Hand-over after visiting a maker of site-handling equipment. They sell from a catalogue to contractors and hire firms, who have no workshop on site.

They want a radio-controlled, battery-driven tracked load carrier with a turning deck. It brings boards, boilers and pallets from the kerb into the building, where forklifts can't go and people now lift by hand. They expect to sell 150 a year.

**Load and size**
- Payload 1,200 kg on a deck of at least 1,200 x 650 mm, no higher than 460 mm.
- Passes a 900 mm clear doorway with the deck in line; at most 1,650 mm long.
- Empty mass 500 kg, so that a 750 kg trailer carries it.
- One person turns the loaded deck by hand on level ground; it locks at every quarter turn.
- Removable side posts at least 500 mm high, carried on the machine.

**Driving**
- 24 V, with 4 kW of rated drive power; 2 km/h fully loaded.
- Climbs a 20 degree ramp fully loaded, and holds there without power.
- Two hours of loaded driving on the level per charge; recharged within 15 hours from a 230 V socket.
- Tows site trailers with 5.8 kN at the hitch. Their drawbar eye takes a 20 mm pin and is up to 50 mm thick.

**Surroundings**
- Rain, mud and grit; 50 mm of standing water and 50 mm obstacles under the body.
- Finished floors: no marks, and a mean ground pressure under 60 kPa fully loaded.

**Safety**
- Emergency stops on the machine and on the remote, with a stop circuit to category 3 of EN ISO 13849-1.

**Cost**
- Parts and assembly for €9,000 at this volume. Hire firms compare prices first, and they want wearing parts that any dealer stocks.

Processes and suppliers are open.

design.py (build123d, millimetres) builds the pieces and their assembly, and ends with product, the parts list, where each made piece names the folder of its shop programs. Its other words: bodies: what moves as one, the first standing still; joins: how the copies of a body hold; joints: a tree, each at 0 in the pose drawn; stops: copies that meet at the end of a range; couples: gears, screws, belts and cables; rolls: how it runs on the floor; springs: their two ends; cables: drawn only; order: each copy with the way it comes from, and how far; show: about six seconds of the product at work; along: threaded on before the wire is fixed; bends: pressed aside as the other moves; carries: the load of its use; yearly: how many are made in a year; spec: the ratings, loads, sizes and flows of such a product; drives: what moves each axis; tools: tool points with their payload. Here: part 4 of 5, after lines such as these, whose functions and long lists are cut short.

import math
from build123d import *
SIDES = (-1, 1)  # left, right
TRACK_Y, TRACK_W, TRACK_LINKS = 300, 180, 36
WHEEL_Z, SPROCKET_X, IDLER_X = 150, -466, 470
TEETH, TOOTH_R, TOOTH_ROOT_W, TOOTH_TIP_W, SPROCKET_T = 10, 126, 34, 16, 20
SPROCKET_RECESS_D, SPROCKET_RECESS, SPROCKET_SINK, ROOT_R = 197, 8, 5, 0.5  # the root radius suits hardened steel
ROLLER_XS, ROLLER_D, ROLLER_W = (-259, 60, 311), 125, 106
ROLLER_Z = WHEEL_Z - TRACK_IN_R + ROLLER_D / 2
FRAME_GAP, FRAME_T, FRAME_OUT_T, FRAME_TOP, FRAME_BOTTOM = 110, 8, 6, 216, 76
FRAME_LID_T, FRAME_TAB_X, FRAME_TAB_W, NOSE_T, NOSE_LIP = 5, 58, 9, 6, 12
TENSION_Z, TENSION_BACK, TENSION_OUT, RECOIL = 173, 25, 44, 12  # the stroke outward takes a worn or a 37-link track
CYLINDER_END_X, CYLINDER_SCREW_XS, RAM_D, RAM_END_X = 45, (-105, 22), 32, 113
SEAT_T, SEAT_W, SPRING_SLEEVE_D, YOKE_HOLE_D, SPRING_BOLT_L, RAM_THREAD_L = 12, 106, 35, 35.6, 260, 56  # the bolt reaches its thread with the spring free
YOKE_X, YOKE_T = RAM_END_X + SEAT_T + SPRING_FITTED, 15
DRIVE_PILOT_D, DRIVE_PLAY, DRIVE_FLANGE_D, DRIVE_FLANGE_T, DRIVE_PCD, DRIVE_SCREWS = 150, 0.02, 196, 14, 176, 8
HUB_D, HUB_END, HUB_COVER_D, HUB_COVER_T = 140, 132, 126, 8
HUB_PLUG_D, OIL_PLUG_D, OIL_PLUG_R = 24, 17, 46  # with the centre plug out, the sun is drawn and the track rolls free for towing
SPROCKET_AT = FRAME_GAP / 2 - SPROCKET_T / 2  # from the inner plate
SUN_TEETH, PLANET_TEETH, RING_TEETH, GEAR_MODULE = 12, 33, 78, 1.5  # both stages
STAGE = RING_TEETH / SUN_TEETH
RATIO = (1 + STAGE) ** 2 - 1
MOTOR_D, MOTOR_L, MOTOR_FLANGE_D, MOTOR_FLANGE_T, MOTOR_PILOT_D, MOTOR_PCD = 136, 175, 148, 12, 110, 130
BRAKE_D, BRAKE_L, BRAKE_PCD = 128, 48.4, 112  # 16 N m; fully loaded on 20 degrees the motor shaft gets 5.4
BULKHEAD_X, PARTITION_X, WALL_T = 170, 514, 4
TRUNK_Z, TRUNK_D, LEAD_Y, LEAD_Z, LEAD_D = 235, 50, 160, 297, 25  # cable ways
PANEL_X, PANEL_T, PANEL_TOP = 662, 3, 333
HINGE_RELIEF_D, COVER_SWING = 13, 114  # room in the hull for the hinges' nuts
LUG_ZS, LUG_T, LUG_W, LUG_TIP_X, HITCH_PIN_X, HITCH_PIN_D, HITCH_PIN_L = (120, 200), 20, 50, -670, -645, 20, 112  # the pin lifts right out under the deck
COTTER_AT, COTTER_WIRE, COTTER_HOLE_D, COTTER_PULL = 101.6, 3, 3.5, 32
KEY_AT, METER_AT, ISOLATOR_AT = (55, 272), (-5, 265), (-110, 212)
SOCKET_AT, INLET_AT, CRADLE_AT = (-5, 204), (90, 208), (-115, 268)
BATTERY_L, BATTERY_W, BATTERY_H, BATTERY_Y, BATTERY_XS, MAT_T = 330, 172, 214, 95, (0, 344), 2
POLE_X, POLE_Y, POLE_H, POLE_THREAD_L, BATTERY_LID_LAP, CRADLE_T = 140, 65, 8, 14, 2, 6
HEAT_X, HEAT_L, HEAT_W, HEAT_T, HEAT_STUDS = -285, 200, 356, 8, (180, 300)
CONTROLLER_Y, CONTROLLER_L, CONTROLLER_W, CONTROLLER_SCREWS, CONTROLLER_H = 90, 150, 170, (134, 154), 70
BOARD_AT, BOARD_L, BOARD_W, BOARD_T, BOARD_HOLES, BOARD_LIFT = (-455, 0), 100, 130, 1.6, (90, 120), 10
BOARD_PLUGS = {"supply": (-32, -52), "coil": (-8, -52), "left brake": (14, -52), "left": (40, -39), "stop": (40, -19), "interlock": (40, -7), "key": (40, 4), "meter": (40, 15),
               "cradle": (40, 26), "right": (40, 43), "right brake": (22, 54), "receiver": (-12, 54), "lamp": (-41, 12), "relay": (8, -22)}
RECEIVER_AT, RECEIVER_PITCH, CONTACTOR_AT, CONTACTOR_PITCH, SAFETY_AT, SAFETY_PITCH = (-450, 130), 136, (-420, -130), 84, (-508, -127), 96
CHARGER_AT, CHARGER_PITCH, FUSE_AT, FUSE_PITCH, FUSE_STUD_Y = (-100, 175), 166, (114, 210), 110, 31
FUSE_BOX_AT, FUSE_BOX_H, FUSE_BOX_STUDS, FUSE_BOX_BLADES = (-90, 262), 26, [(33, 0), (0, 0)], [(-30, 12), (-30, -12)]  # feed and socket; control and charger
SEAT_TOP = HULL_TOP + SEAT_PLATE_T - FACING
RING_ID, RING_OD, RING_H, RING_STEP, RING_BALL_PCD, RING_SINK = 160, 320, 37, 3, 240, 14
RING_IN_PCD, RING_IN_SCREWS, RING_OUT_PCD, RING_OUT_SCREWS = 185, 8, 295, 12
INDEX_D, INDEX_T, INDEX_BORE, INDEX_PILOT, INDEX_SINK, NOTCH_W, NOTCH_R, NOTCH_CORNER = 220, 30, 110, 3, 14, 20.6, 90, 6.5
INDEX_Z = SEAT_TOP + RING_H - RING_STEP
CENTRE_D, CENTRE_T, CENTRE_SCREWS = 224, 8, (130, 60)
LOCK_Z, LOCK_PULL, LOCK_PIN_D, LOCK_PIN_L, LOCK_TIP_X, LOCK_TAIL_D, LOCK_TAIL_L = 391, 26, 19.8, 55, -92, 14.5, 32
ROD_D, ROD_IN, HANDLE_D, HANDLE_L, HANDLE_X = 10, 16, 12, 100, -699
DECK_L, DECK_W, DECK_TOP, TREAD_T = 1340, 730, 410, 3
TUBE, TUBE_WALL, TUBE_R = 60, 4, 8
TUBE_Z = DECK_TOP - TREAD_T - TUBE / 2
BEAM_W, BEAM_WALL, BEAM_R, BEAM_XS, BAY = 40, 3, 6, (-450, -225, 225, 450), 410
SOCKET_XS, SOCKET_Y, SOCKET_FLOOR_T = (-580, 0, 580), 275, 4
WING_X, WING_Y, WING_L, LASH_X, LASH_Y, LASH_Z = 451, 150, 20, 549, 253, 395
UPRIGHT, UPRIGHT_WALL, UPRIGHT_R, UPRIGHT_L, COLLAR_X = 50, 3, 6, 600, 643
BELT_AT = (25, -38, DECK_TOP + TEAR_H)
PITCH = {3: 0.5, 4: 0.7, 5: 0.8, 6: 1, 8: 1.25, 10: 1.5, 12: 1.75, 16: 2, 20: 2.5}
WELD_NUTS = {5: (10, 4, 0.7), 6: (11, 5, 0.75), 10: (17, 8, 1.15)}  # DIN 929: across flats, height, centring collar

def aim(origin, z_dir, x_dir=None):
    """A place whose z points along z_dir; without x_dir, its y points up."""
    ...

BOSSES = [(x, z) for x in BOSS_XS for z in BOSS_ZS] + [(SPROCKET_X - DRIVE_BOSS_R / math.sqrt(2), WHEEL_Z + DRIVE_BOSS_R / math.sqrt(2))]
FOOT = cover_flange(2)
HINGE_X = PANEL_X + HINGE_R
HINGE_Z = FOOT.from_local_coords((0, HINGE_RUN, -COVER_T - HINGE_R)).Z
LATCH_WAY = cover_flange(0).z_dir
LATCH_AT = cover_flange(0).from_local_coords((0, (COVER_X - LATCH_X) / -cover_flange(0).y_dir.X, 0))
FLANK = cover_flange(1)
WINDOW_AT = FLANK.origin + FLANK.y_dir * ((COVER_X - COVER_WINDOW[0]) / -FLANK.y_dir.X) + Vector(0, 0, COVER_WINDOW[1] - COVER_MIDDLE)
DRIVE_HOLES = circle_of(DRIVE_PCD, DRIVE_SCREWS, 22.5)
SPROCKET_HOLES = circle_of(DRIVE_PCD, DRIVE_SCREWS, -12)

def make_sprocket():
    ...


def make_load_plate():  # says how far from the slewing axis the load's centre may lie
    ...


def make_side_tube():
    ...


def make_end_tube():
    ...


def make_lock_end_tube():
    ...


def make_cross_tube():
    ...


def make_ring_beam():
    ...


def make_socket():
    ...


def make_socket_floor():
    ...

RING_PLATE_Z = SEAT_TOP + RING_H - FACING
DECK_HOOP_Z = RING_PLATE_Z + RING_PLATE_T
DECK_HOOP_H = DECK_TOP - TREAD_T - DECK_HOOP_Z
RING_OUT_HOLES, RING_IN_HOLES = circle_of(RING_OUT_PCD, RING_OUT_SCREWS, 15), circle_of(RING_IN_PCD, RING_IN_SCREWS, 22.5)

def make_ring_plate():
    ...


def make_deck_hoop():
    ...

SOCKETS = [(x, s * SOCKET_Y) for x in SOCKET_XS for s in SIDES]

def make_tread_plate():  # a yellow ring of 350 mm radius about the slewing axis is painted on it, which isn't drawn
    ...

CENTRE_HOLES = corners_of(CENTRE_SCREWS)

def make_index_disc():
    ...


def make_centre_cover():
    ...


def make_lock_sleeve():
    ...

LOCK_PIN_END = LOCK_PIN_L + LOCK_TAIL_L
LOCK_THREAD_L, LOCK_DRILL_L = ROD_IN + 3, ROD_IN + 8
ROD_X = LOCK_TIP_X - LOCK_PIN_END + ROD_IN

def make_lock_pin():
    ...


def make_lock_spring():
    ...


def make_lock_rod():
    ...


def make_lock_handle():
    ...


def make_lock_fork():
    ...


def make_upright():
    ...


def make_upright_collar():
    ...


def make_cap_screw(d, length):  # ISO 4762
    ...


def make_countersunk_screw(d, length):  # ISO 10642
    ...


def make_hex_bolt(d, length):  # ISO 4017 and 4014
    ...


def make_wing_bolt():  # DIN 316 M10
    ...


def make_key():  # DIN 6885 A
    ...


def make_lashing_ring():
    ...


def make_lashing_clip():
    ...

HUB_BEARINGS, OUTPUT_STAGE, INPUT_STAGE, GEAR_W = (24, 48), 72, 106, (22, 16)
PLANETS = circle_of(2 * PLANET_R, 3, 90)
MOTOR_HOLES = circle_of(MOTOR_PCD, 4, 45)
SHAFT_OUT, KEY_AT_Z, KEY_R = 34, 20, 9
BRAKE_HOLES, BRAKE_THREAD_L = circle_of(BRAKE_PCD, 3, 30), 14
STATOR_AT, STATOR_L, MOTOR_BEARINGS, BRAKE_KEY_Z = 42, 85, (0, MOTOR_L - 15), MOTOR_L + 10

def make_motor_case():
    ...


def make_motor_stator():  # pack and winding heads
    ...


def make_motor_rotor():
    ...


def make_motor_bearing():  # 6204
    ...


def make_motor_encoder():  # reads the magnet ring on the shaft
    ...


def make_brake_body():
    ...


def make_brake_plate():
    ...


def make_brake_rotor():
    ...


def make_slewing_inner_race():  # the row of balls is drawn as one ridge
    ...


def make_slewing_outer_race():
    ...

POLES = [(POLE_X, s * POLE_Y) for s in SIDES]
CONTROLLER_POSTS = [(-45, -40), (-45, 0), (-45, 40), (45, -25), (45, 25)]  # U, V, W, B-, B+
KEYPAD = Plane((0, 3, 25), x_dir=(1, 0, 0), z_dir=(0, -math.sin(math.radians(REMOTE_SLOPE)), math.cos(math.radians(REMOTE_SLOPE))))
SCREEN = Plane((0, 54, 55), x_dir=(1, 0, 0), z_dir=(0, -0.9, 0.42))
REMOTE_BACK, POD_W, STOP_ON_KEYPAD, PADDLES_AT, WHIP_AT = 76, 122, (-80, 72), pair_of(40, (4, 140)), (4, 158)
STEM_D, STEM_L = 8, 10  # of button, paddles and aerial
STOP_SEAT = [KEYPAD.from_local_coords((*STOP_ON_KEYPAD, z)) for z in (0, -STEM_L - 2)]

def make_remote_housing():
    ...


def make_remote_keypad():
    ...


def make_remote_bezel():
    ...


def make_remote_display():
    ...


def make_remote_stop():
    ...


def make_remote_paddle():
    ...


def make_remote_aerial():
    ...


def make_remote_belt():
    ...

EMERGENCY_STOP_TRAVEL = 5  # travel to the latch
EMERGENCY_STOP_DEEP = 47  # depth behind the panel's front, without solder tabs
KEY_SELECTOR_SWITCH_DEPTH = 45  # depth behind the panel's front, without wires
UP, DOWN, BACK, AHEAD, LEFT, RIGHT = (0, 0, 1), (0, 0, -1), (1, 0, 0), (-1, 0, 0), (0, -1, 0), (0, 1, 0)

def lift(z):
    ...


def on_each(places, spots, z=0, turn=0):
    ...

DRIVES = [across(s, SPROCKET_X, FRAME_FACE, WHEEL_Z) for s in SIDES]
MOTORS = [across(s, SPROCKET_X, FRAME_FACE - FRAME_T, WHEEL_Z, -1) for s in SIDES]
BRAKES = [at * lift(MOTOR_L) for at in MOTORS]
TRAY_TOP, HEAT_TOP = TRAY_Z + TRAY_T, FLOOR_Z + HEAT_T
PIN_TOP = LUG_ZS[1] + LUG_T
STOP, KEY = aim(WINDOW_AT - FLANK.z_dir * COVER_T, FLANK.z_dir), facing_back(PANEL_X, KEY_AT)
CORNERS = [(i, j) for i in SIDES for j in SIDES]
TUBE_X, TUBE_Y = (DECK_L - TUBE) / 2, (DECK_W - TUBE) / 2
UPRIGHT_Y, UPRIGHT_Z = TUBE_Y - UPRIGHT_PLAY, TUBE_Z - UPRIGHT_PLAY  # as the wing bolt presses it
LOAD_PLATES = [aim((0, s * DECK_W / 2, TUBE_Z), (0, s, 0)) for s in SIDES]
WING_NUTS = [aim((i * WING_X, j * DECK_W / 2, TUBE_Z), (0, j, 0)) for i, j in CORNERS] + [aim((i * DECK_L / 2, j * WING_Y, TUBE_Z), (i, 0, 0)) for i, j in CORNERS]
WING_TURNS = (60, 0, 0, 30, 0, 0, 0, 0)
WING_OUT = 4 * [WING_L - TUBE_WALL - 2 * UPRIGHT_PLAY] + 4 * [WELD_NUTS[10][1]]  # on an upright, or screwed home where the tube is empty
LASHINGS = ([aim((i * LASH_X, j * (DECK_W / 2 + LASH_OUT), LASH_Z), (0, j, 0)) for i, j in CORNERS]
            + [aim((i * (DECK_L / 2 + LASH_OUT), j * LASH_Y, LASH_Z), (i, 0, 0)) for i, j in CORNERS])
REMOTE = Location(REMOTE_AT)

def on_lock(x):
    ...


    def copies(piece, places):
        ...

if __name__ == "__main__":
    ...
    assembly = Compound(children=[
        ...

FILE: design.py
        *copies(make_hex_bolt(10, 20), on_each(DRIVES, DRIVE_HOLES, -FRAME_T, 180)),  # Drive bolt
        *copies(make_cap_screw(10, 20), on_each(DRIVES, SPROCKET_HOLES, SPROCKET_AT + SPROCKET_T - SPROCKET_SINK)),  # Screw M10x20
        *copies(make_sprocket(), [at * lift(SPROCKET_AT) for at in DRIVES]),  # Sprocket
        *copies(make_motor_case(), MOTORS),  # Motor case
        *copies(make_motor_stator(), MOTORS),  # Motor stator
        *copies(make_motor_rotor(), MOTORS),  # Motor rotor
        *copies(make_motor_bearing(), [at * lift(z) for at in MOTORS for z in MOTOR_BEARINGS]),  # Motor bearing
        *copies(make_motor_encoder(), MOTORS),  # Motor encoder
        *copies(make_key(), [at * Location((0, KEY_R, z)) for at in MOTORS for z in (-KEY_AT_Z, BRAKE_KEY_Z)]),  # Key
        *copies(make_cap_screw(8, 25), on_each(MOTORS, MOTOR_HOLES, MOTOR_FLANGE_T)),  # Motor screw
        *copies(make_brake_body(), BRAKES),  # Brake body
        *copies(make_brake_plate(), BRAKES),  # Brake plate
        *copies(make_brake_rotor(), BRAKES),  # Brake rotor
        *copies(make_cap_screw(6, 60), on_each(BRAKES, BRAKE_HOLES, BRAKE_L)),  # Brake screw
        # turntable
        *copies(make_slewing_inner_race(), [lift(SEAT_TOP)]),  # Slewing ring inner race
        *copies(make_slewing_outer_race(), [lift(SEAT_TOP)]),  # Slewing ring outer race
        *copies(make_cap_screw(10, 30), on_each([lift(SEAT_TOP + RING_STEP + RING_SINK)], RING_OUT_HOLES, 0, 180)),  # Outer race screw
        *copies(make_index_disc(), [lift(INDEX_Z)]),  # Index disc
        *copies(make_cap_screw(10, 60), on_each([lift(INDEX_Z + INDEX_T - INDEX_SINK)], RING_IN_HOLES)),  # Inner race screw
        *copies(make_centre_cover(), [lift(INDEX_Z + INDEX_T)]),  # Centre cover
        *copies(make_countersunk_screw(10, 20), on_each([lift(INDEX_Z + INDEX_T + CENTRE_T)], CENTRE_HOLES)),  # Centre screw
        *copies(make_lock_sleeve(), [aim((-BAY / 2, 0, LOCK_Z), BACK)]),  # Lock sleeve
        *copies(make_lock_pin(), [on_lock(LOCK_TIP_X)]),  # Lock pin
        *copies(make_lock_spring(), [on_lock(LOCK_TIP_X - LOCK_PIN_L)]),  # Lock spring
        *copies(make_lock_rod(), [on_lock(ROD_X)]),  # Lock rod
        *copies(make_lock_handle(), [aim((HANDLE_X, 0, LOCK_Z), RIGHT)]),  # Lock handle
        *copies(make_lock_fork(), [on_lock(-DECK_L / 2)]),  # Lock fork
        # deck
        *copies(make_ring_plate(), [lift(RING_PLATE_Z)]),  # Ring plate
        *copies(make_deck_hoop(), [Location((0, 0, DECK_HOOP_Z + DECK_HOOP_H / 2), 180)]),  # Deck hoop
        *copies(make_ring_beam(), [Location((0, s * (BAY + BEAM_W) / 2, TUBE_Z)) for s in SIDES]),  # Ring beam
        *copies(make_cross_tube(), [Location((x, 0, TUBE_Z), 90) for x in BEAM_XS]),  # Cross tube
        *copies(make_side_tube(), [Location((0, s * TUBE_Y, TUBE_Z), 90 - s * 90) for s in SIDES]),  # Side tube
        *copies(make_lock_end_tube(), [Location((-TUBE_X, 0, TUBE_Z), 90)]),  # Lock end tube
        *copies(make_end_tube(), [Location((TUBE_X, 0, TUBE_Z), -90)]),  # End tube
        *copies(make_socket(), [Location((x, y, TUBE_Z + SOCKET_FLOOR_T / 2), (0, 90, 0)) for x, y in SOCKETS]),  # Socket
        *copies(make_socket_floor(), [Location((x, y, TUBE_Z - TUBE / 2)) for x, y in SOCKETS]),  # Socket floor
        *copies(make_tread_plate(), [lift(DECK_TOP - TREAD_T)]),  # Tread plate
        *copies(make_load_plate(), LOAD_PLATES),  # Load plate
        *copies(make_lashing_clip(), LASHINGS),  # Lashing clip
        *copies(make_lashing_ring(), LASHINGS),  # Lashing ring
        *copies(make_upright(), [Location((i * (COLLAR_X - (TUBE + UPRIGHT_L) / 2), j * UPRIGHT_Y, UPRIGHT_Z)) for i, j in CORNERS]),  # Upright
        *copies(make_upright_collar(), [Location((i * COLLAR_X, j * UPRIGHT_Y, UPRIGHT_Z), (0, 0, 90) if (i, j) == (1, -1) else (0, 90, 0)) for i, j in CORNERS]),  # Upright collar
        *copies(make_wing_bolt(), [at * Location((0, 0, out), turn) for at, out, turn in zip(WING_NUTS, WING_OUT, WING_TURNS)]),  # Wing bolt
        # remote control
        *copies(make_remote_housing(), [REMOTE]),  # Remote housing
        *copies(make_remote_keypad(), [REMOTE * KEYPAD.location]),  # Remote keypad
        *copies(make_remote_bezel(), [REMOTE * SCREEN.location]),  # Remote bezel
        *copies(make_remote_display(), [REMOTE * SCREEN.location]),  # Remote display
        *copies(make_remote_stop(), [REMOTE * KEYPAD.location * Location((*STOP_ON_KEYPAD, 0.8))]),  # Remote stop button
        *copies(make_remote_paddle(), on_each([REMOTE], PADDLES_AT, REMOTE_BACK)),  # Remote paddle
        *copies(make_remote_aerial(), on_each([REMOTE], [WHIP_AT], REMOTE_BACK)),  # Remote aerial
        *copies(make_remote_belt(), [Location(BELT_AT)]),  # Remote belt
    ])


# ---------------------------------------------------------------- product

def n(piece, *numbers):
    return [f"{piece}-{k}" for k in numbers or (1,)]


def some(piece, count, lot=0, skip=0):
    """The names of count copies: the first lot, the second, ... after those skipped."""
    return n(piece, *range(skip + lot * count + 1, skip + (lot + 1) * count + 1))


def one_each(k, *pieces):
    return [f"{piece}-{k + 1}" for piece in pieces]


def made(name, material, finish, **more):
    return {name: {"folder": name.lower().replace(" ", "_"), "material": material, "finish": finish, **more}}


def unit(bought, *parts):
    return {name: {"bought": bought, "material": material, "finish": finish, "grams": grams, **dict(*more)} for name, material, finish, grams, *more in parts}


def tapped(d, spots, z0, z1, male=False, pitch=None):
    return [{"male": male, "d": d, "pitch": pitch or PITCH[d], "from": [x, y, z0], "to": [x, y, z1]} for x, y in spots]


def tapped_between(d, *ends):
    return [{"male": False, "d": d, "pitch": PITCH[d], "from": mouth, "to": floor} for mouth, floor in ends]


def threads(*lists):
    return {"threads": [t for some_threads in lists for t in some_threads]}


def put(names, way=None, travel=60, **more):
    return {"put": names, **({"from": list(way), "travel": travel} if way else {}), **more}


def group(name, steps, way, travel):
    return [{"group": name, "steps": steps}, put(["@" + name], way, travel)]


def joined(how, piece, others):
    return [[piece, other, how] for other in others]


def paired(how, these, those):
    return [[a, b, how] for a, b in zip(these, those)]


def joint(name, kind, on, at, axis, **more):
    return {"name": name, "type": kind, "on": on, "moves": name, "at": list(at), "axis": list(axis), **more}


S235, S355, C45, DC01, STEEL, PLASTIC = "mild steel S235", "structural steel S355", "steel C45", "steel DC01", "steel", "PA6-GF30"
RED, BLACK, ZINC, BRIGHT, DARK = "#a8202c paint", "#1c1d20 paint", "zinc steel", "ground steel", "#222326 plastic"
HERE = [(0, 0)]
SIDE_NAMES = ("left", "right")

PIECES = {}
for names, material, finish in [
    (["Hull side", "Bulkhead", "Partition", "Hitch rib"], S355, RED), (["Hull belly"], S235, RED), (["Front lid", "Rear lid", "End cover", "Louvre plate", "Window blank"], DC01, RED), (["Stop bracket"], S235, RED),
    (["Hatch"], DC01, BLACK), (["Control panel", "Keeper", "Tread plate", "Deck hoop", "Left frame cap", "Right frame cap", "Guide rail", "Lock fork"], S235, BLACK),
    (["Seat plate", "Seat skirt", "Frame inner plate", "Frame outer plate", "Frame top", "Frame nose", "Thrust wall", "Frame boss", "Ring plate", "Ring beam", "Cross tube",
      "Side tube", "End tube", "Lock end tube", "Socket", "Socket floor", "Centre cover", "Lock sleeve"], S355, BLACK),
    (["Equipment tray", "Battery strap", "Lock handle"], S235, ZINC),
    (["Hitch plate", "Hitch lug", "Idler disc", "Fork arm", "Fork yoke", "Spring seat", "Upright", "Upright collar", "Index disc"], S355, ZINC),
    (["Hitch pin", "Roller", "Roller axle", "Idler hub", "Idler axle"], C45, ZINC), (["Sprocket"], C45, "#4a4a46 paint"),
    (["Spring sleeve"], C45, "blackened steel"), (["Lock spring"], "stainless steel 304", "stainless steel"),
    (["Rating plate", "Load plate"], "aluminium 5052-H32", "aluminium"), (["Heat plate"], "aluminium 6061-T6", "aluminium"),
    (["Battery mat", "Battery cradle", "Strap pad", "Motor collar"], "rubber EPDM", "black rubber"), (["Interface board"], "FR4", "green plastic"),
]:
    for name in names:
        PIECES |= made(name, material, finish)
PIECES |= made("Lock pin", C45, ZINC, **threads(tapped(ROD_D, HERE, LOCK_PIN_END, LOCK_PIN_END - LOCK_THREAD_L)))
PIECES |= made("Lock rod", S235, ZINC, **threads(tapped(ROD_D, HERE, 0, ROD_IN, male=True)))
PIECES |= {name: {"bought": size, "finish": ZINC} for name, size in {
    "Skirt screw": "ISO7380 M10x20", "Clip screw": "ISO7380 M5x6", "Hatch screw": "ISO7380 M5x8", "Screw M5x10": "ISO7380 M5x10", "Screw M5x12": "ISO7380 M5x12", "Lid screw": "ISO7380 M6x8",
    "Screw M6x10": "ISO7380 M6x10", "Screw M6x12": "ISO7380 M6x12", "Cover screw": "ISO10642 M5x12", "Hinge screw": "ISO10642 M5x16", "Centre screw": "ISO10642 M10x20"}.items()}
PIECES |= {"Front skirt screw": {"bought": "ISO7380 M10x20", "finish": BLACK}}
PIECES |= {name: {"bought": size} for name, size in {
    "Cylinder screw": "ISO7380 M10x16", "Controller screw": "ISO4762 M6x16", "Board screw": "ISO4762 M3x6",
    "Screw M10x20": "ISO4762 M10x20", "Motor screw": "ISO4762 M8x25", "Brake screw": "ISO4762 M6x60", "Outer race screw": "ISO4762 M10x30", "Inner race screw": "ISO4762 M10x60",
    "Drive bolt": "ISO4017 M10x20", "Hitch bolt": "ISO4017 M12x35", "Frame bolt": "ISO4017 M12x25", "Lock nut M6": "ISO7040 M6", "Lock nut M12": "ISO7040 M12", "Lock nut M16": "ISO7040 M16",
    "Pole bolt": "ISO4017 M8x12", "Lamp gland": "GLAND M12", "Panel gland": "GLAND M12", "Gland nut": "ISO4035 M12x1.5",
    "Washer M6": "ISO7089 M6", "Washer M12": "ISO7089 M12", "Washer M16": "ISO7089 M16"}.items()}
for bought, *parts in [
    *((f"hexagon weld nut DIN 929 M{d}", (f"Weld nut M{d}", S235, BLACK, grams, threads(tapped(d, HERE, 0, WELD_NUTS[d][1])))) for d, grams in ((5, 2), (6, 3), (10, 10))),
    ("weld stud M6 x 20, ISO 13918 PT, steel 4.8, copper plated", ("Weld stud", S235, "copper plated steel", 3.7, threads(tapped(6, HERE, 2, 20, male=True)))),
    ("knurled thumb screw DIN 653 M6 x 10", ("Thumb screw", STEEL, ZINC, 14, threads(tapped(6, HERE, 0, -10, male=True)))),
    ("wing screw M10 x 20, DIN 316, zinc steel", ("Wing bolt", STEEL, ZINC, 58, threads(tapped(10, HERE, 0, -WING_L, male=True)))),
    ("hexagon bolt ISO 4014 M20 x 260, 10.9", ("Spring bolt", STEEL, ZINC, 710, threads(tapped(20, HERE, 65 - SPRING_BOLT_L, -SPRING_BOLT_L, male=True)))),
    ("heavy washer DIN 7349 M20, 21 x 44 x 8", ("Washer M20", STEEL, ZINC, 74)),
    ("disc spring stack, 36 x DIN 2093 A 71 x 36 x 4 in series, free length 201.6, 20500 N at 158.4, greased", ("Recoil spring", "spring steel", "blackened steel", 3330)),
    ("deep-groove ball bearing 6205-2RS C3, 25 x 52 x 15", ("Bearing inner ring", "bearing steel", BRIGHT, 46), ("Bearing outer ring", "bearing steel", BRIGHT, 82)),
    ("round head grooved drive rivet ISO 8746 2.5 x 4", ("Drive rivet", STEEL, ZINC, 0.3)),
    ("hexagon standoff M3 x 10, male and female", ("Standoff", "brass", "brass", 2, threads(tapped(3, HERE, 0, -6, male=True), tapped(3, HERE, BOARD_LIFT, 3)))),
    ("panel nut M12 x 1", ("Aerial nut", "brass", "nickel", 3, threads(tapped(12, HERE, 0, 4, pitch=1)))),
    ("shaft circlip DIN 471 25 x 1.2, groove 23.9 x 1.3", ("Circlip", "spring steel", "blackened spring steel", 1.8)),
    ("parallel key DIN 6885 A 6 x 6 x 18", ("Key", C45, BRIGHT, 5)),
    ("spring cotter (R-clip) DIN 11024, 3 mm wire, for a 20 mm pin", ("Spring cotter", "spring steel", ZINC, 7, {"flexible": True})),
    ("rubber grommet for a 50 mm hole, 4 mm panel", ("Trunk grommet", "rubber EPDM", "black rubber", 6)),
    ("rubber grommet for a 25 mm hole, 4 mm panel", ("Lead grommet", "rubber EPDM", "black rubber", 3)),
    ("blind rubber grommet for a 20 mm hole, 6 mm panel", ("Side plug", "rubber EPDM", "#a8202c rubber", 2)),
    ("blind rubber grommet for a 20 mm hole, 4 mm panel", ("Belly plug", "rubber EPDM", "grey rubber", 2)),
    ("self-adhesive closed-cell EPDM foam strip 10 x 6, 384 long", ("Lid seal", "foam", "black foam", 4)),
    ("P-clip 10 mm, band 12 wide, rubber-lined steel, M5", ("Lead clip band", STEEL, ZINC, 5.4), ("Lead clip liner", "rubber EPDM", "black rubber", 1.1, {"flexible": True})),
    ("weld-on lashing ring with clip, 10 mm, 500 kg", ("Lashing clip", S355, BLACK, 45), ("Lashing ring", S355, BLACK, 95)),
    ("torque hinge 50 x 50, left, 2.5 N m, for M5", ("Hinge fixed leaf", "zinc die-cast", BLACK, 60), ("Hinge moving leaf", "zinc die-cast", BLACK, 49), ("Hinge pin", "stainless steel 303", "stainless steel", 11)),
    ("rubber track belt 180 x 72 x 36, non-marking, steel cores and cords", ("Track", "rubber NR", "#aab4ba rubber", 21000)),
    ("planetary wheel drive reducer 55.25:1, 1000 N m, with towing disconnect, in 80W-90 oil",
     ("Drive spindle", "ductile iron", BLACK, 5600, threads(tapped(10, DRIVE_HOLES, 0, DRIVE_FLANGE_T), tapped(8, MOTOR_HOLES, -FRAME_T, 10))),
     ("Drive hub", "ductile iron", BLACK, 6800, threads(tapped(10, SPROCKET_HOLES, SPROCKET_AT + SPROCKET_RECESS, SPROCKET_AT + SPROCKET_RECESS - 12),
                                                        tapped(HUB_PLUG_D, HERE, HUB_END + HUB_COVER_T, HUB_END - 3, pitch=1.5))),
     ("Drive plate", "aluminium", "aluminium", 5), ("Drive seal", "rubber NBR", "black rubber", 40), ("Drive input seal", "rubber NBR", "black rubber", 8), ("Drive bearing inner ring", "bearing steel", BRIGHT, 190),
     ("Drive bearing outer ring", "bearing steel", BRIGHT, 210), ("Output planet", STEEL, BRIGHT, 275), ("Input planet", STEEL, BRIGHT, 200), ("Drive carrier", STEEL, BRIGHT, 850),
     ("Drive coupling", STEEL, BRIGHT, 260), ("Drive sun", STEEL, BRIGHT, 95), ("Drive plug", STEEL, BLACK, 30, threads(tapped(HUB_PLUG_D, HERE, HUB_END + HUB_COVER_T - 2, HUB_END - 3, True, 1.5)))),
    ("brushless traction motor 24 V 2 kW, 6.8 N m at 2800 rpm, 15 N m peak, with encoder, thermistor and cast-iron brake shield",
     ("Motor case", "aluminium", "aluminium", 2900, threads(tapped(6, BRAKE_HOLES, MOTOR_L, MOTOR_L - BRAKE_THREAD_L))), ("Motor stator", "electrical steel and copper", "copper", 4300),
     ("Motor rotor", STEEL, BRIGHT, 2600), ("Motor bearing", "bearing steel", BRIGHT, 105), ("Motor encoder", PLASTIC, DARK, 15)),
    ("spring-applied brake 16 N m, 24 V, bore 19, 128 x 48.4", ("Brake body", S235, ZINC, 1718), ("Brake plate", S235, "nitrided grey steel", 626), ("Brake rotor", "steel hub, aluminium disc with linings", "black linings", 255)),
    ("track tensioning grease cylinder 40 x 65 with check valve",
     ("Tension cylinder barrel", STEEL, BLACK, 2500, threads(tapped(10, [(x, 0) for x in CYLINDER_SCREW_XS], FRAME_TOP - FRAME_LID_T - TENSION_Z, FRAME_TOP - FRAME_LID_T - TENSION_Z - 13))),
     ("Tension cylinder ram", STEEL, "chrome", 990, threads(tapped_between(20, ([RAM_END_X, 0, 0], [RAM_END_X - RAM_THREAD_L, 0, 0])))),
     ("Grease valve", STEEL, ZINC, 35), ("Bleed screw", STEEL, ZINC, 38)),
    ("four-point slewing ring bearing 160 x 320 x 37, sealed, static 250 kN", ("Slewing ring inner race", "bearing steel", BRIGHT, 6300), ("Slewing ring outer race", "bearing steel", BRIGHT, 7900)),
    ("AGM lead-acid traction battery 12 V 100 Ah, 330 x 172 x 214", ("Battery", "lead in ABS", "#d5d8dc plastic", 30000, threads(tapped(8, POLES, BATTERY_H + POLE_H, BATTERY_H + POLE_H - POLE_THREAD_L)))),
    ("enclosed strip fuse DIN 43560, 200 A, 48 V", ("String fuse", "copper in ceramic", "tin", 35)),
    ("motor controller 24 V 250 A with CAN, precharge from its key input, contactor driver and brake output", ("Motor controller", "aluminium", DARK, 1700)),
    ("radio receiver 24 V with CAN, two stop contacts and a start contact", ("Radio receiver", PLASTIC, "#55585c plastic", 350)),
    ("two-channel safety relay 24 V, category 3, with cross-fault detection, monitored reset and two force-guided 6 A outputs, IP65", ("Safety relay", PLASTIC, "#e8c020 plastic", 220)),
    ("main contactor 24 V 250 A, 500 A peak, coil 0.5 A, with mirror contact", ("Contactor", PLASTIC, DARK, 550)),
    ("battery charger 230 V to 24 V 15 A, double insulated, with mains fuse, output fuse, thermal cut-out and a drive-inhibit contact", ("Battery charger", "aluminium", "aluminium", 1300)),
    ("ANL fuse 300 A in its holder", ("Main fuse", PLASTIC, DARK, 150)),
    ("three-way fuse box 32 V with feed stud: MIDI 125 A, blade fuses 20 A and 10 A", ("Fuse box", PLASTIC, DARK, 170)),
    ("emergency stop button 22 mm, 40 mm head, twist release, 2 NC", ("Stop button body", "pa6", "black plastic", 14, threads(tapped(22, HERE, -13, -0.5, True, 1.5))),
     ("Stop button head", "pa6", "red plastic", 14), ("Stop button nut", "pa6", "grey plastic", 4, threads(tapped(22, HERE, -8, -2, False, 1.5))), ("Stop button contacts", "pa6", "grey plastic", 28)),
    ("panel key switch 22 mm, 2 positions, maintained, 1 NO", ("Key switch head", "pa6", "black plastic", 12, threads(tapped(22, HERE, -2, -16, True, 1.5))),
     ("Key switch nut", "pa6", "grey plastic", 2.5, threads(tapped(22, HERE, -2, -7, False, 1.5))), ("Key switch lock", "zinc alloy", "chrome", 24), ("Key switch contacts", "pa6", "grey plastic", 20)),
    ("battery meter 24 V, 52 mm", ("Battery meter", PLASTIC, DARK, 90)),
    ("battery main switch 24 V 300 A", ("Main switch", PLASTIC, "#d01c1c plastic", 220)),
    ("mains inlet 230 V 16 A, two poles and earth, with lid", ("Mains inlet", PLASTIC, "#2456a8 plastic", 50)),
    ("charging cradle 12 V 1 A with the remote's spare battery", ("Remote charger", PLASTIC, DARK, 210)),
    ("two-pole battery connector 24 V 175 A, keyed", ("Converter socket", "PC", "#c0281e plastic", 150)),
    ("whip aerial 868 MHz, M12 foot", ("Aerial", "TPU", DARK, 30, threads(tapped(12, HERE, 0, -14, True, 1)))),
    ("LED work lamp 24 V 10 W with bracket", ("Work lamp", "aluminium", BLACK, 330), ("Lamp bracket", "stainless steel 304", "stainless steel", 120)),
    ("radio remote control with display and battery",
     ("Remote housing", PLASTIC, "#2a2b2f plastic", 1050, threads(tapped(STEM_D, [WHIP_AT], REMOTE_BACK, REMOTE_BACK - STEM_L - 2), tapped_between(STEM_D, STOP_SEAT))),
     ("Remote keypad", "PET", "#aec6e2 plastic", 15), ("Remote bezel", "PET", "#9db2cf plastic", 5), ("Remote display", "glass", "#8e9a94 plastic", 20),
     ("Remote stop button", PLASTIC, "#c02832 plastic", 10, threads(tapped(STEM_D, HERE, 0, -STEM_L, male=True))), ("Remote paddle", PLASTIC, DARK, 15),
     ("Remote aerial", "TPU", DARK, 12, threads(tapped(STEM_D, HERE, 0, -STEM_L, male=True)))),
    ("padded carrying belt with buckle", ("Remote belt", "fabric", "#303134 fabric", 160)),
]:
    PIECES |= unit(bought, *parts)

BODIES, JOINTS, JOINS, STOPS, COUPLES, SPRINGS, DRIVE_LIST, FRAME_STEPS = {"hull": n("Hull belly")}, [], [], [], [], [], [], []


def wheel_steps(first, axle, lot, out, inward):
    """Bearings, axle and circlips go into a wheel."""
    outer, inner = ([f"{ring}-{2 * lot + end}" for ring in ("Bearing outer ring", "Bearing inner ring")] for end in (1, 2))
    return [*first, put(outer, out, 30), put([axle], inward, 190), put(inner, inward, 70), put(n("Circlip", 2 * lot + 1), out, 50), put(n("Circlip", 2 * lot + 2), inward, 50)]


def wheel_joins(wheel, axle, lot):
    return joined("press", wheel, some("Bearing outer ring", 2, lot)) + joined("snap", axle, some("Circlip", 2, lot))

for k, (s, side) in enumerate(zip(SIDES, SIDE_NAMES)):
    out, inward, y = (0, s, 0), (0, -s, 0), s * TRACK_Y
    inner, outer, top, nose, wall, yoke, track = one_each(k, "Frame inner plate", "Frame outer plate", "Frame top", "Frame nose", "Thrust wall", "Fork yoke", "Track")
    barrel, ram, seat, sleeve, spring, washer, bolt = one_each(k, "Tension cylinder barrel", "Tension cylinder ram", "Spring seat", "Spring sleeve", "Recoil spring", "Washer M20", "Spring bolt")
    hub, sun, carrier, sprocket, rotor, idler, idler_hub, idler_axle = one_each(k, "Drive hub", "Drive sun", "Drive carrier", "Sprocket", "Motor rotor", "Idler disc", "Idler hub", "Idler axle")
    cap, (coupling, plug, collar) = f"{side.capitalize()} frame cap-1", one_each(k, "Drive coupling", "Drive plug", "Motor collar")
    rails, arms, keys, idler_washers, idler_nuts = some("Guide rail", 2, k), some("Fork arm", 2, k), some("Key", 2, k), some("Washer M12", 2, k, 2 * len(BOSSES)), some("Lock nut M12", 2, k)
    reducer = ([hub, plug, sun, coupling, carrier, *one_each(k, "Drive spindle", "Drive plate", "Drive seal", "Drive input seal"), *some("Drive bearing inner ring", 2, k), *some("Drive bearing outer ring", 2, k),
                *some("Output planet", 3, k), *some("Input planet", 3, k)])
    bosses, frame_washers, frame_bolts = (some(piece, len(BOSSES), k) for piece in ("Frame boss", "Washer M12", "Frame bolt"))
    axis = (SPROCKET_X, y, WHEEL_Z)

    # the drive: motor, two planetary stages, hub and sprocket
    BODIES |= {f"{side} track": [sprocket, hub, plug, *one_each(k, "Drive plate", "Drive seal"), *some("Drive bearing outer ring", 2, k), *some("Screw M10x20", 8, k)],
               f"{side} rotor": [rotor, coupling, sun, *keys, *one_each(k, "Brake rotor")], f"{side} carrier": [carrier]}
    JOINTS += [joint(f"{side} {name}", "hinge", "hull", axis, LEFT) for name in ("track", "rotor", "carrier")]
    COUPLES += [{"follows": f"{side} rotor", "drive": f"{side} track", "ratio": -RATIO, "between": [sun, plug], "unit": True},
                {"follows": f"{side} carrier", "drive": f"{side} track", "ratio": -STAGE, "between": [carrier, hub], "unit": True}]
    for stage, on, turns in (("Output", "hull", 1), ("Input", f"{side} carrier", 1 + STAGE)):
        for i, (planet, at) in enumerate(zip(some(f"{stage} planet", 3, k), on_each([DRIVES[k]], PLANETS, OUTPUT_STAGE if turns == 1 else INPUT_STAGE))):
            name = f"{side} {stage.lower()} planet {i + 1}"
            BODIES[name] = [planet]
            JOINTS.append(joint(name, "hinge", on, at.position, LEFT))
            COUPLES.append({"follows": name, "drive": f"{side} track", "ratio": turns * RING_TEETH / PLANET_TEETH, "between": [planet, hub], "unit": True})
    DRIVE_LIST.append({"joint": f"{side} track", "by": one_each(k, "Motor stator", "Motor rotor"), "rated": 335, "peak": 740, "speed": 305, "brake": True})  # 90% efficient; 2.2 km/h

    # the tensioner: the ram pushes the spring, the spring pushes the fork
    BODIES |= {f"{side} tension": [ram, seat, sleeve, spring, washer, bolt], f"{side} recoil": [yoke, *arms, idler_axle, *idler_washers, *idler_nuts, *some("Bearing inner ring", 2, 6 + k), *some("Circlip", 2, 6 + k)],
               f"{side} idler": [idler, idler_hub, *some("Bearing outer ring", 2, 6 + k)]}
    JOINTS += [joint(f"{side} tension", "slide", "hull", (0, y, TENSION_Z), BACK, range=[-TENSION_BACK, 0], holds_by=[ram, barrel]),  # the ram goes 44 further, but not with this track on
               joint(f"{side} recoil", "slide", f"{side} tension", (YOKE_X, y, TENSION_Z), BACK, range=[-RECOIL, 0], holds_by="load"),
               joint(f"{side} idler", "hinge", f"{side} recoil", (IDLER_X, y, WHEEL_Z), LEFT)]
    STOPS += [{"joint": f"{side} tension", "at": -TENSION_BACK, "between": [ram, barrel]}, {"joint": f"{side} tension", "at": 0, "between": [idler, track]},
              {"joint": f"{side} recoil", "at": 0, "between": [yoke, washer]}, {"joint": f"{side} recoil", "at": -RECOIL, "between": [arms[0], seat]}]
    SPRINGS.append({"copy": spring, "from": [f"{side} tension", [RAM_END_X + SEAT_T, y, TENSION_Z]], "to": [f"{side} recoil", [YOKE_X, y, TENSION_Z]]})
    COUPLES.append({"follows": f"{side} idler", "drive": f"{side} track", "between": [idler, sprocket], "belt": track})

    # MAG fillet welds
    JOINS += joined("weld", inner, [top, wall, nose, rails[0], *bosses]) + joined("weld", outer, [top, wall, nose, cap, rails[1]]) + joined("weld", top, [wall, cap]) + joined("weld", yoke, arms)
    JOINS += [[idler_hub, idler, "press"], *wheel_joins(idler_hub, idler_axle, 6 + k)]
    JOINS += joined("glue", f"Hull side-{k + 1}", [collar, *one_each(k, "Louvre plate", "Window blank")]) + joined("snap", f"Hull side-{k + 1}", some("Side plug", 2, k))  # polyurethane sealant
    steps = [put([inner]), put(bosses, inward), put(rails[:1], out), put([top], out), put([wall], out),
             *group(f"{side} outer plate", [put([outer]), put(rails[1:], inward)], out, 60), put([nose], out, 140), put([cap], out),
             put([barrel, ram, *one_each(k, "Grease valve", "Bleed screw")], DOWN, 150), put(some("Cylinder screw", 2, k), UP), put([seat], BACK, 420), put([sleeve], BACK, 420), put([spring], BACK, 420),
             *group(f"{side} fork", [put([yoke]), put(arms[:1], inward), put(arms[1:], out)], BACK, 340), put([washer], BACK, 230), put([bolt], BACK, 450),
             *group(f"{side} idler", wheel_steps([put([idler_hub]), put([idler], inward)], idler_axle, 6 + k, out, inward), DOWN, 200),
             put(idler_washers[:1], out), put(idler_nuts[:1], out), put(idler_washers[1:], inward), put(idler_nuts[1:], inward)]
    for i, x in enumerate(ROLLER_XS):
        lot, name = 3 * k + i, f"{side} roller {i + 1}"
        roller, axle = one_each(lot, "Roller", "Roller axle")
        BODIES[name] = [roller, *some("Bearing outer ring", 2, lot)]
        JOINTS.append(joint(name, "hinge", "hull", (x, y, ROLLER_Z), LEFT))
        COUPLES.append({"follows": name, "drive": f"{side} track", "between": [roller, sprocket], "belt": track})
        JOINS += wheel_joins(roller, axle, lot)
        steps += group(name, wheel_steps([put([roller])], axle, lot, out, inward), DOWN, 100)
    for end, way in ((1, out), (2, inward)):
        steps += [put(n(piece, *(6 * k + 2 * i + end for i in range(3))), way) for piece in ("Washer M16", "Lock nut M16")]
    motor = [rotor, *one_each(k, "Motor case", "Motor stator", "Motor encoder"), *some("Motor bearing", 2, k)]
    steps += [put(reducer, out, 60), put(some("Drive bolt", 8, k), inward), put([sprocket], out, 110), put(some("Screw M10x20", 8, k), out),
              *group(f"{side} motor", [put(motor), put(keys, UP, 80)], inward, 60), put(some("Motor screw", 4, k), inward, 200), put([collar], inward, 170),
              put(one_each(k, "Brake body", "Brake plate", "Brake rotor"), inward), put(some("Brake screw", 3, k), inward, 70)]
    FRAME_STEPS += [*group(f"{side} frame", steps, out, 260), *(put(names, path=[[0, -s * 45, 0], [0, 0, 260]]) for names in (frame_washers, frame_bolts))]

# The deck, its lock, uprights and lashing rings
DECK_FRAME = ["Ring plate-1", "Deck hoop-1", *some("Ring beam", 2), *some("Cross tube", 4), *some("Side tube", 2), "Lock end tube-1", "End tube-1", *some("Socket", 6), *some("Socket floor", 6),
              "Tread plate-1", "Lock sleeve-1", "Lock fork-1", *some("Weld nut M10", 8), *some("Lashing clip", 8),
              *some("Load plate", 2), *some("Drive rivet", 8, 0, 4)]
REMOTE_PARTS = [*one_each(0, "Remote housing", "Remote keypad", "Remote bezel", "Remote display", "Remote stop button", "Remote aerial"), *some("Remote paddle", 2)]
EDGE_TUBES = n("Side tube", 1, 2, 1, 2) + ["Lock end tube-1"] * 2 + ["End tube-1"] * 2
EDGE_WAYS = [(0, j, 0) for _, j in CORNERS] + [(i, 0, 0) for i, _ in CORNERS]
PANEL_NUTS, (COVER_NUTS, HATCH_NUTS), (PARTITION_NUTS, TRAY_NUTS) = some("Weld nut M5", 14), *([some("Weld nut M5", count, lot, skip) for lot in range(2)] for count, skip in ((4, 14), (6, 22)))
BODIES |= {"slew": [*DECK_FRAME, "Slewing ring outer race-1", *some("Outer race screw", RING_OUT_SCREWS), "Lock spring-1", *some("Wing bolt", 4, 1), *REMOTE_PARTS, "Remote belt-1"],
           "lock": one_each(0, "Lock pin", "Lock rod", "Lock handle"), "cover": ["End cover-1", *some("Hinge moving leaf", 2), *some("Cover screw", 4), *COVER_NUTS,
                                                                                      *one_each(0, "Stop bracket", "Stop button body", "Stop button nut", "Stop button contacts")],
           "stop": ["Stop button head-1"], "latch": ["Thumb screw-1"], "hitch": ["Hitch pin-1"], "cotter": ["Spring cotter-1"]}
JOINTS += [joint("slew", "hinge", "hull", (0, 0, RING_PLATE_Z), UP, after={"lock.slide": LOCK_PULL - 2}, holds_by=["Lock pin-1", "Index disc-1"]),
           joint("lock", "turn-slide", "slew", (LOCK_TIP_X, 0, LOCK_Z), AHEAD, range={"slide": [0, LOCK_PULL], "turn": [0, 90]}, after={"lock.slide": LOCK_PULL - 2}),
           joint("cover", "hinge", "hull", (HINGE_X, 0, HINGE_Z), RIGHT, range=[0, COVER_SWING], after={"latch": 14 * 360}, holds_by=["Thumb screw-1", "End cover-1"]),  # down to the floor
           joint("latch", "screw", "hull", LATCH_AT, LATCH_WAY, pitch=PITCH[6], range=[0, 14 * 360], comes_out=True),
           joint("stop", "slide", "cover", WINDOW_AT, -FLANK.z_dir, range=[0, EMERGENCY_STOP_TRAVEL]),
           joint("hitch", "slide", "hull", (HITCH_PIN_X, 0, PIN_TOP), UP, range=[0, HITCH_PIN_L], after={"cotter": COTTER_PULL}, comes_out=True, holds_by="hand"),
           joint("cotter", "slide", "hull", (HITCH_PIN_X, 0, PIN_TOP - COTTER_AT), AHEAD, range=[0, COTTER_PULL], comes_out=True, holds_by=["Spring cotter-1", "Hitch pin-1"])]
STOPS += [{"joint": "lock.slide", "at": 0, "between": ["Lock handle-1", "Lock fork-1"]}, {"joint": "lock.slide", "at": LOCK_PULL, "between": ["Lock pin-1", "Cross tube-2"]},
          {"joint": "hitch", "at": 0, "between": ["Hitch pin-1", "Hitch lug-2"]}]
SPRINGS.append({"copy": "Lock spring-1", "from": ["slew", [-BAY / 2, 0, LOCK_Z]], "to": ["lock", [LOCK_TIP_X - LOCK_PIN_L, 0, LOCK_Z]]})
for k, (i, j) in enumerate(CORNERS):
    tube, collar, wing = one_each(k, "Upright", "Upright collar", "Wing bolt")
    BODIES |= {f"upright {k + 1}": [tube, collar], f"wing {k + 1}": [wing]}
    JOINTS += [joint(f"wing {k + 1}", "screw", "slew", WING_NUTS[k].position, (0, j, 0), pitch=PITCH[10], range=[0, 10 * 360], comes_out=True),
               joint(f"upright {k + 1}", "slide", "slew", (i * WING_X, j * UPRIGHT_Y, UPRIGHT_Z), (i, 0, 0), range=[0, UPRIGHT_L], after={f"wing {k + 1}": 360}, comes_out=True, holds_by=[wing, tube])]
    JOINS.append([tube, collar, "weld"])
for k, (at, way) in enumerate(zip(LASHINGS, EDGE_WAYS)):
    BODIES[f"lashing {k + 1}"] = n("Lashing ring", k + 1)
    JOINTS.append(joint(f"lashing {k + 1}", "hinge", "slew", at.position, Vector(way).cross(Vector(UP)), slack=True))

# MAG fillet and stitch welds; nuts are projection-welded and studs shot on
JOINS += joined("weld", "Hull belly-1", [*some("Hull side", 2), *some("Bulkhead", 2), "Partition-1", "Hitch rib-1", *some("Weld nut M6", 4), *some("Weld stud", 4)])
JOINS += joined("weld", "Partition-1", [*PARTITION_NUTS, "Weld stud-5"]) + joined("weld", "Control panel-1", [*PANEL_NUTS, "Weld stud-6", "Keeper-1"])
JOINS += joined("weld", "End cover-1", [*COVER_NUTS, "Stop bracket-1"]) + joined("weld", "Rear lid-1", HATCH_NUTS) + joined("weld", "Equipment tray-1", TRAY_NUTS)
for k in range(2):
    JOINS += joined("weld", f"Hull side-{k + 1}", [*some("Bulkhead", 2), "Partition-1", "Hitch rib-1", *some("Weld nut M10", 2, k, 8)])
    JOINS += joined("weld", f"Side tube-{k + 1}", [*some("Cross tube", 4), *n("Socket", k + 1, k + 3, k + 5)]) + joined("weld", f"Ring beam-{k + 1}", n("Cross tube", 2, 3))
JOINS += joined("weld", "Ring plate-1", [*some("Ring beam", 2), *n("Cross tube", 2, 3), "Lock sleeve-1", "Deck hoop-1"]) + paired("weld", some("Socket", 6), some("Socket floor", 6))
JOINS += joined("weld", "Lock end tube-1", [*n("Socket", 1, 2), "Lock fork-1"]) + joined("weld", "End tube-1", n("Socket", 5, 6))
JOINS += joined("weld", "Tread plate-1", [*some("Side tube", 2), "Lock end tube-1", "End tube-1", *some("Cross tube", 4), *some("Socket", 6), "Deck hoop-1"])
JOINS += paired("weld", EDGE_TUBES, some("Weld nut M10", 8)) + paired("weld", EDGE_TUBES, some("Lashing clip", 8))
JOINS += joined("weld", "Seat plate-1", some("Seat skirt", 2)) + joined("weld", "Hitch plate-1", some("Hitch lug", 2))
JOINS += joined("weld", "Lock rod-1", n("Lock handle"))
WALLS = [*some("Bulkhead", 2), "Partition-1"]
JOINS += paired("snap", WALLS, some("Trunk grommet", 3)) + paired("snap", [w for w in WALLS for _ in SIDES], some("Lead grommet", 6)) + joined("snap", "Hull belly-1", n("Belly plug"))
JOINS += paired("glue", ["Seat plate-1", "Seat plate-1", "Control panel-1"], some("Lid seal", 3))
JOINS += joined("glue", "Hull belly-1", some("Battery mat", 2)) + paired("glue", some("Battery mat", 2) + some("Battery strap", 2), some("Battery cradle", 2) + some("Strap pad", 2))  # contact adhesive
JOINS += joined("press", "Side tube-1", some("Drive rivet", 4, 1)) + joined("press", "Side tube-2", some("Drive rivet", 4, 2))
JOINS += joined("press", "Control panel-1", some("Drive rivet", 4)) + joined("rests", "Tread plate-1", ["Remote housing-1", "Remote belt-1"])
JOINS += joined("glue", "Remote housing-1", one_each(0, "Remote keypad", "Remote bezel", "Remote display")) + joined("press", "Remote housing-1", some("Remote paddle", 2))  # parts of the bought remote, whose paddles and button are drawn fixed

DECK_STEPS = [
    put(n("Ring plate")), put(n("Ring beam", 1), LEFT), put(n("Ring beam", 2), RIGHT), put(one_each(0, "Lock sleeve", "Deck hoop"), UP), put(some("Cross tube", 2, 0, 1), UP, 80),
    put(n("Side tube", 1), LEFT), put(n("Side tube", 2), RIGHT), put(n("Cross tube", 1, 4), UP, 80),
    *(step for k in range(6) for step in group(f"socket {k + 1}", [put(n("Socket", k + 1)), put(n("Socket floor", k + 1), DOWN)], UP, 80)),
    put(n("Lock end tube"), AHEAD), put(n("End tube"), BACK), put(n("Lock fork"), AHEAD), put(n("Tread plate"), UP),
    *(put(names, way) for k, way in enumerate(EDGE_WAYS) for names in (n("Weld nut M10", k + 1), one_each(k, "Lashing clip", "Lashing ring"))),
    *(put(names, way) for k, way in enumerate((LEFT, RIGHT)) for names in (n("Load plate", k + 1), some("Drive rivet", 4, k + 1))),
    put(n("Lock spring"), BACK, 110), put(n("Lock pin"), BACK, 100), *group("lock rod", [put(n("Lock rod")), put(n("Lock handle"), AHEAD)], AHEAD, 580),
    put(one_each(0, "Slewing ring inner race", "Slewing ring outer race"), DOWN), put(some("Outer race screw", RING_OUT_SCREWS), DOWN)]
PANEL_STEPS = [
    put(n("Control panel")), put(PANEL_NUTS + n("Weld stud", 6), AHEAD), put(one_each(0, "Keeper", "Panel gland"), BACK), put(n("Gland nut", 2) + n("Lid seal", 3), AHEAD), put(n("Rating plate"), LEFT), put(some("Drive rivet", 4), LEFT),
    put(n("Washer M6", 6), AHEAD), put(n("Lock nut M6", 6), AHEAD),
    put(one_each(0, "Key switch head", "Key switch lock", "Battery meter", "Main switch", "Mains inlet", "Remote charger", "Converter socket"), BACK, 80),
    put(n("Key switch nut"), AHEAD), put(n("Key switch contacts"), AHEAD), put(some("Screw M5x10", 10), BACK)]
COVER_STEPS = [
    put(n("End cover")), put(COVER_NUTS, FOOT.z_dir), put(n("Stop bracket"), -FLANK.z_dir), *(put(one_each(k, "Hinge fixed leaf", "Hinge moving leaf", "Hinge pin"), AHEAD) for k in range(2)), put(some("Cover screw", 4), -FOOT.z_dir, 20),
    put(one_each(0, "Stop button body", "Stop button head"), FLANK.z_dir), put(n("Stop button nut"), -FLANK.z_dir), put(n("Stop button contacts"), -FLANK.z_dir)]
ORDER = [
    put(n("Hull belly")), put(n("Weld nut M6", 1, 2), AHEAD), put(n("Weld nut M6", 3, 4) + n("Hitch rib"), BACK), put(some("Weld stud", 4), UP), put(some("Bulkhead", 2), UP, 280),
    *group("partition", [put(n("Partition")), put(PARTITION_NUTS, AHEAD), put(n("Weld stud", 5), BACK)], UP, 280),
    *(step for k, s in enumerate(SIDES) for step in group(f"{SIDE_NAMES[k]} side", [put(n("Hull side", k + 1)), put(some("Weld nut M10", 2, k, 8), (0, -s, 0))], (0, s, 0), 60)),
    put(some("Trunk grommet", 3) + some("Lead grommet", 6), BACK, 20), put(n("Belly plug"), (1, 0, -1), 20),
    *(step for k, s in enumerate(SIDES) for step in (put(some("Side plug", 2, k), (0, s, 0)), put(one_each(k, "Louvre plate", "Window blank"), (0, -s, 0)))),
    *group("hitch", [put(n("Hitch plate")), put(some("Hitch lug", 2), AHEAD)], AHEAD, 60), put(some("Hitch bolt", 4), AHEAD, 110),
    put(some("Washer M12", 4, 0, 2 * len(BOSSES) + 4), BACK), put(some("Lock nut M12", 4, 1), BACK),
    *FRAME_STEPS,
    *group("controllers", [put(n("Heat plate")), put(some("Motor controller", 2), UP), put(some("Controller screw", 8), UP, 80)], UP, 280),
    *(put(names, way, travel) for piece in ("Washer M6", "Lock nut M6") for names, way, travel in ((some(piece, 4), UP, 280), (n(piece, 5), BACK, 25))),
    *group("tray", [put(n("Equipment tray")), put(TRAY_NUTS, DOWN), put(some("Standoff", 4), UP), put(one_each(0, "Interface board", "Radio receiver", "Contactor", "Safety relay"), UP),
                    put(some("Board screw", 4) + some("Screw M5x12", 6, 1), UP)], UP, 110),
    put(some("Screw M6x10", 2), RIGHT, 20), put(some("Screw M6x10", 2, 1), LEFT, 20), put(n("Lamp gland"), path=[[12, 0, 0], [0, 0, 80]]), put(n("Gland nut"), AHEAD),
    put(one_each(0, "Battery charger", "Main fuse"), path=[[8, 0, 0], [0, 0, 210]]), put(n("Fuse box"), path=[[8, 0, 0], [0, 0, 110]]), put(some("Screw M5x12", 6), BACK),
    put(some("Battery mat", 2), UP, 280), put(some("Battery cradle", 2), UP, 280), put(some("Battery", 4), UP, 280),
    *(step for k in range(2) for step in group(f"strap {k + 1}", [put(n("Battery strap", k + 1)), put(n("Strap pad", k + 1), DOWN)], UP, 110)),
    put(some("Screw M6x10", 4, 1), RIGHT), put(some("Screw M6x10", 4, 2), LEFT),
    *(put(one_each(k, "Lead clip band", "Lead clip liner"), UP) for k in range(3)), put(some("Clip screw", 3) + some("String fuse", 2), UP), put(some("Pole bolt", 8), UP),
    put(one_each(0, "Work lamp", "Lamp bracket"), AHEAD, 120), put(n("Screw M6x12", 5, 6), AHEAD, 110), put(n("Aerial"), AHEAD), put(n("Aerial nut"), BACK, 20),
    *group("panel", PANEL_STEPS, BACK, 140), put(n("Screw M6x12", 3, 4), BACK),  # wired from above, before the lid goes on
    put(n("Front lid"), UP), *group("rear lid", [put(n("Rear lid")), put(HATCH_NUTS, DOWN)], UP, 60), *(put(one_each(k, "Lid screw", "Screw M6x12"), way) for k, way in enumerate((LEFT, RIGHT))),
    put(n("Hatch"), UP), put(some("Hatch screw", 4), UP),
    *group("cover", COVER_STEPS, BACK, 100), put(some("Hinge screw", 4), BACK, 90, aside={name: [200, 0, 0] for name in BODIES["cover"] + BODIES["stop"]}),  # the cover is swung down for these
    put(n("Thumb screw"), LATCH_WAY, 20),
    *group("top frame", [put(n("Seat plate")), put(some("Seat skirt", 2), DOWN), put(n("Lid seal", 1), AHEAD), put(n("Lid seal", 2), BACK)], UP, 60), *(put(one_each(k, "Front skirt screw", "Skirt screw"), way) for k, way in enumerate((LEFT, RIGHT))),
    put(some("Track", 2), in_place="wound"),  # endless: hooked on the sprocket, with the ram let back and idler and rollers dropped from their slots
    *group("deck", DECK_STEPS, UP, 60), put(n("Index disc"), UP), put(some("Inner race screw", RING_IN_SCREWS), UP, 90), put(n("Centre cover"), UP), put(some("Centre screw", 4), UP),
    *(step for k, (i, _) in enumerate(CORNERS) for step in group(f"upright {k + 1}", [put(n("Upright", k + 1)), put(n("Upright collar", k + 1), (i, 0, 0))], (i, 0, 0), UPRIGHT_L + 20)),
    *(put(n("Wing bolt", k + 1), way) for k, way in enumerate(EDGE_WAYS)),
    put(n("Hitch pin"), path=[[0, 0, HITCH_PIN_L + 1], [-100, 0, 0]]), put(n("Spring cotter"), AHEAD), put(n("Remote belt"), UP), put(REMOTE_PARTS, UP)]


def lead(d, colour, *corners, on_cover=0):
    """A cable from terminal to terminal, bent at each corner to 3.2 diameters; its last on_cover points swing with the cover."""
    spots = [Vector(corner) for corner in corners]
    ways = [(b - a).normalized() for a, b in zip(spots, spots[1:])]
    through = [(spots[0], ways[0])]
    for corner, a, b in zip(spots[1:], ways, ways[1:]):
        back = 3.2 * d * math.tan(math.radians(a.get_angle(b)) / 2)
        through += [(corner - a * back, a), (corner + b * back, b)]
    through.append((spots[-1], ways[-1]))
    bodies = ["hull"] * (len(through) - on_cover) + ["cover"] * on_cover
    return {"d": d, "finish": f"{colour} rubber", "through": [[body, list(at), list(way)] for body, (at, way) in zip(bodies, through)]}


def from_board(plug, height):
    """Out of a plug of the interface board, straight up to height."""
    x, y = (a + b for a, b in zip(BOARD_AT, BOARD_PLUGS[plug]))
    return (x, y, TRAY_TOP + BOARD_LIFT + BOARD_T), (x, y, height)


def trunk(plug, height, s, z, end):
    """From a plug of the board aft through the three walls, on side s of the gap between the batteries."""
    return *from_board(plug, height), (-360, 4 * s, height), (-260, 4 * s, z), (end, 4 * s, z)


def link(s):
    """From the front string to the rear one: low under the lid's gutter, then through the clip on the strap."""
    return [(x, s * LEAD_Y, LEAD_Z - dip) for x, dip in ((FRONT_POLE + 7, 0), (178, 0), (205, 5), (260, 5), (300, 0), (REAR_POLE - 7, 0))]


def post(s, k, z=HEAT_TOP + CONTROLLER_H):
    return (HEAT_X + CONTROLLER_POSTS[k][0], s * CONTROLLER_Y + CONTROLLER_POSTS[k][1], z)


MAIN, STRING, PHASE, LOOM, TWIN, CORE, THIN = 11, 9.5, 8, 6, 5, 3.5, 2.5  # 35, 25 and 16 mm2; up to 12 x 0.5; 2 x 0.75 or 4 x 0.34; 2.5 and 1 mm2
FRONT_POLE, REAR_POLE = (x + POLE_X for x in BATTERY_XS)
LUG_X, FUSE_IN, FUSE_OUT = PARTITION_X + WALL_T + 34, FUSE_AT[0] + FUSE_STUD_Y, FUSE_AT[0] - FUSE_STUD_Y  # the lugs lie square to their studs
BOX_X, BOX_Z = PARTITION_X + WALL_T + FUSE_BOX_H, FUSE_BOX_AT[1]
BOX_FEED, BOX_SOCKET = (FUSE_BOX_AT[0] + y for y, _ in FUSE_BOX_STUDS)
BOX_CONTROL, BOX_CHARGER = ((FUSE_BOX_AT[0] + y, BOX_Z + z - 3) for y, z in FUSE_BOX_BLADES)
SWITCH_X, SWITCH_IN, SWITCH_OUT, SWITCH_Z = PANEL_X - 48, ISOLATOR_AT[0] + 13, ISOLATOR_AT[0] - 13, ISOLATOR_AT[1]
RELAY_X, RELAY_IN, RELAY_OUT, RELAY_Z = CONTACTOR_AT[0] + 14, CONTACTOR_AT[1] + 15, CONTACTOR_AT[1] - 15, TRAY_TOP + 60
STOP_BACK, INLET_X = (STOP * Location((0, -14, -EMERGENCY_STOP_DEEP))).position, PANEL_X - 28
KEY_X, SOCKET_X, LINK_Z = PANEL_X - KEY_SELECTOR_SWITCH_DEPTH, PANEL_X - 50, HEAT_TOP + CONTROLLER_H - 6
CHARGER_END, CHARGER_TOP = CHARGER_AT[0] + 75, CHARGER_AT[1] + 42

# Rails
#   24 V pack, 200 A rated, 440 A peak: two strings, each of two batteries linked by a 200 A fuse -> 300 A fuse -> main switch -> fuse box's feed stud -> contactor
#     -> both controllers (35 mm2). Minus runs straight to them. Only the fused main lead is live with the switch off.
#   24 V branches, fused in the box where they leave the pack's rail: converter socket 125 A (25 mm2), charger 20 A (2.5 mm2), control 10 A (1 mm2).
#   24 V control, 5 A: fuse box -> interface board, which fuses the keyed rail (3 A), the safe rails (5 A), the lamp and the converter (2 A each).
#   24 V keyed, 0.8 A: key switch -> safety relay, receiver, meter and the controllers' key inputs, through which they precharge their link capacitors.
#   24 V safe, 3 A: one output of the safety relay feeds the contactor's coil and the controllers' enable inputs, the other both brakes.
#     The left controller switches the coil's low side once both links are charged.
#   12 V, 1 A: the board's converter -> the cradle of the remote's spare battery.
#   230 V, 2 A: mains inlet -> charger -> 15 A into the fuse box. Hull and panel each have an earth stud, wired to the inlet.
# Stop circuit
#   Each of the relay's two channels runs through one block of the stop button and one stop contact of the receiver; the first also through the charger's contact,
#   which is open while mains is plugged in. After any stop the relay stays off until the remote's start key resets it through the contactor's mirror contact.
# Loads and signals
#   motors: three 16 mm2 phases each from their controller, 220 A peak; encoder and thermistor: one six-core cable each to that controller's socket
#   brakes, 1.25 A each: a twin lead to a MOSFET on the board, switched by the controller's brake output; a diode takes their current over when the safety relay opens
#   lamp, 0.4 A: a twin lead to a MOSFET on the board, switched by the receiver
#   to the board: eight cores from each controller, twelve each from safety relay and receiver, four each from contactor and stop button, two each from key switch, charger and meter
#   aerial: a coaxial lead to the receiver
# Plugs at the board, one of its own for each kind of lead
#   JST NV: supply. JST VH: both brakes. Micro-Fit 3.0 in one row: cradle 2 ways, key switch 3, charger 4, lamp 5;
#   in two rows: meter 2, stop button 4, contactor 6, both controllers 8, safety relay 12, receiver 14
CABLES = [
    *(lead(MAIN, colour, *link(s)) for s, colour in zip(SIDES, ("black", "red"))),
    lead(MAIN, "red", (REAR_POLE + 7, LEAD_Y, LEAD_Z), (LUG_X + 4, LEAD_Y, LEAD_Z), (LUG_X, FUSE_IN, FUSE_AT[1] + 7)),
    lead(MAIN, "red", (LUG_X, FUSE_OUT, FUSE_AT[1] - 7), (575, FUSE_OUT - 10, 142), (598, SWITCH_IN, 156), (SWITCH_X, SWITCH_IN, SWITCH_Z - 6)),
    lead(MAIN, "red", (SWITCH_X, SWITCH_OUT, SWITCH_Z + 6), (SWITCH_X, SWITCH_OUT, 316), (LUG_X, BOX_FEED, 316), (LUG_X, BOX_FEED, BOX_Z + 7)),
    lead(MAIN, "red", (LUG_X, BOX_FEED + 5, BOX_Z - 5), (575, 0, 220), (-215, 0, 220), (-300, RELAY_IN, RELAY_Z), (RELAY_X + 7, RELAY_IN, RELAY_Z)),
    lead(MAIN, "red", (RELAY_X + 7, RELAY_OUT, RELAY_Z), (-330, RELAY_OUT, RELAY_Z), post(-1, 4, 195), post(-1, 4)),
    lead(MAIN, "black", (FRONT_POLE - 7, -LEAD_Y, LEAD_Z), (post(-1, 3)[0], -LEAD_Y, LEAD_Z), post(-1, 3)),

    *(lead(STRING, colour, Vector(post(-1, k, LINK_Z)) + (way * 4, 7), Vector(post(-1, k, LINK_Z)) + (way * 20, 35), Vector(post(1, k, LINK_Z)) + (way * 20, -35), Vector(post(1, k, LINK_Z)) + (way * 4, -7))
      for k, way, colour in ((3, -1, "black"), (4, 1, "red"))),
    # rear compartment: converter socket, charger and earths
    lead(STRING, "red", (LUG_X, BOX_SOCKET, BOX_Z - 7), (584, BOX_SOCKET + 10, 226), (579, SOCKET_AT[0] - 13, SOCKET_AT[1]), (SOCKET_X, SOCKET_AT[0] - 13, SOCKET_AT[1])),
    lead(STRING, "black", (REAR_POLE + 7, 2 - LEAD_Y, LEAD_Z), (590, 2 - LEAD_Y, LEAD_Z), (592, -150, 185), (586, -48, 180), (574, SOCKET_AT[0] + 13, SOCKET_AT[1]), (SOCKET_X, SOCKET_AT[0] + 13, SOCKET_AT[1])),
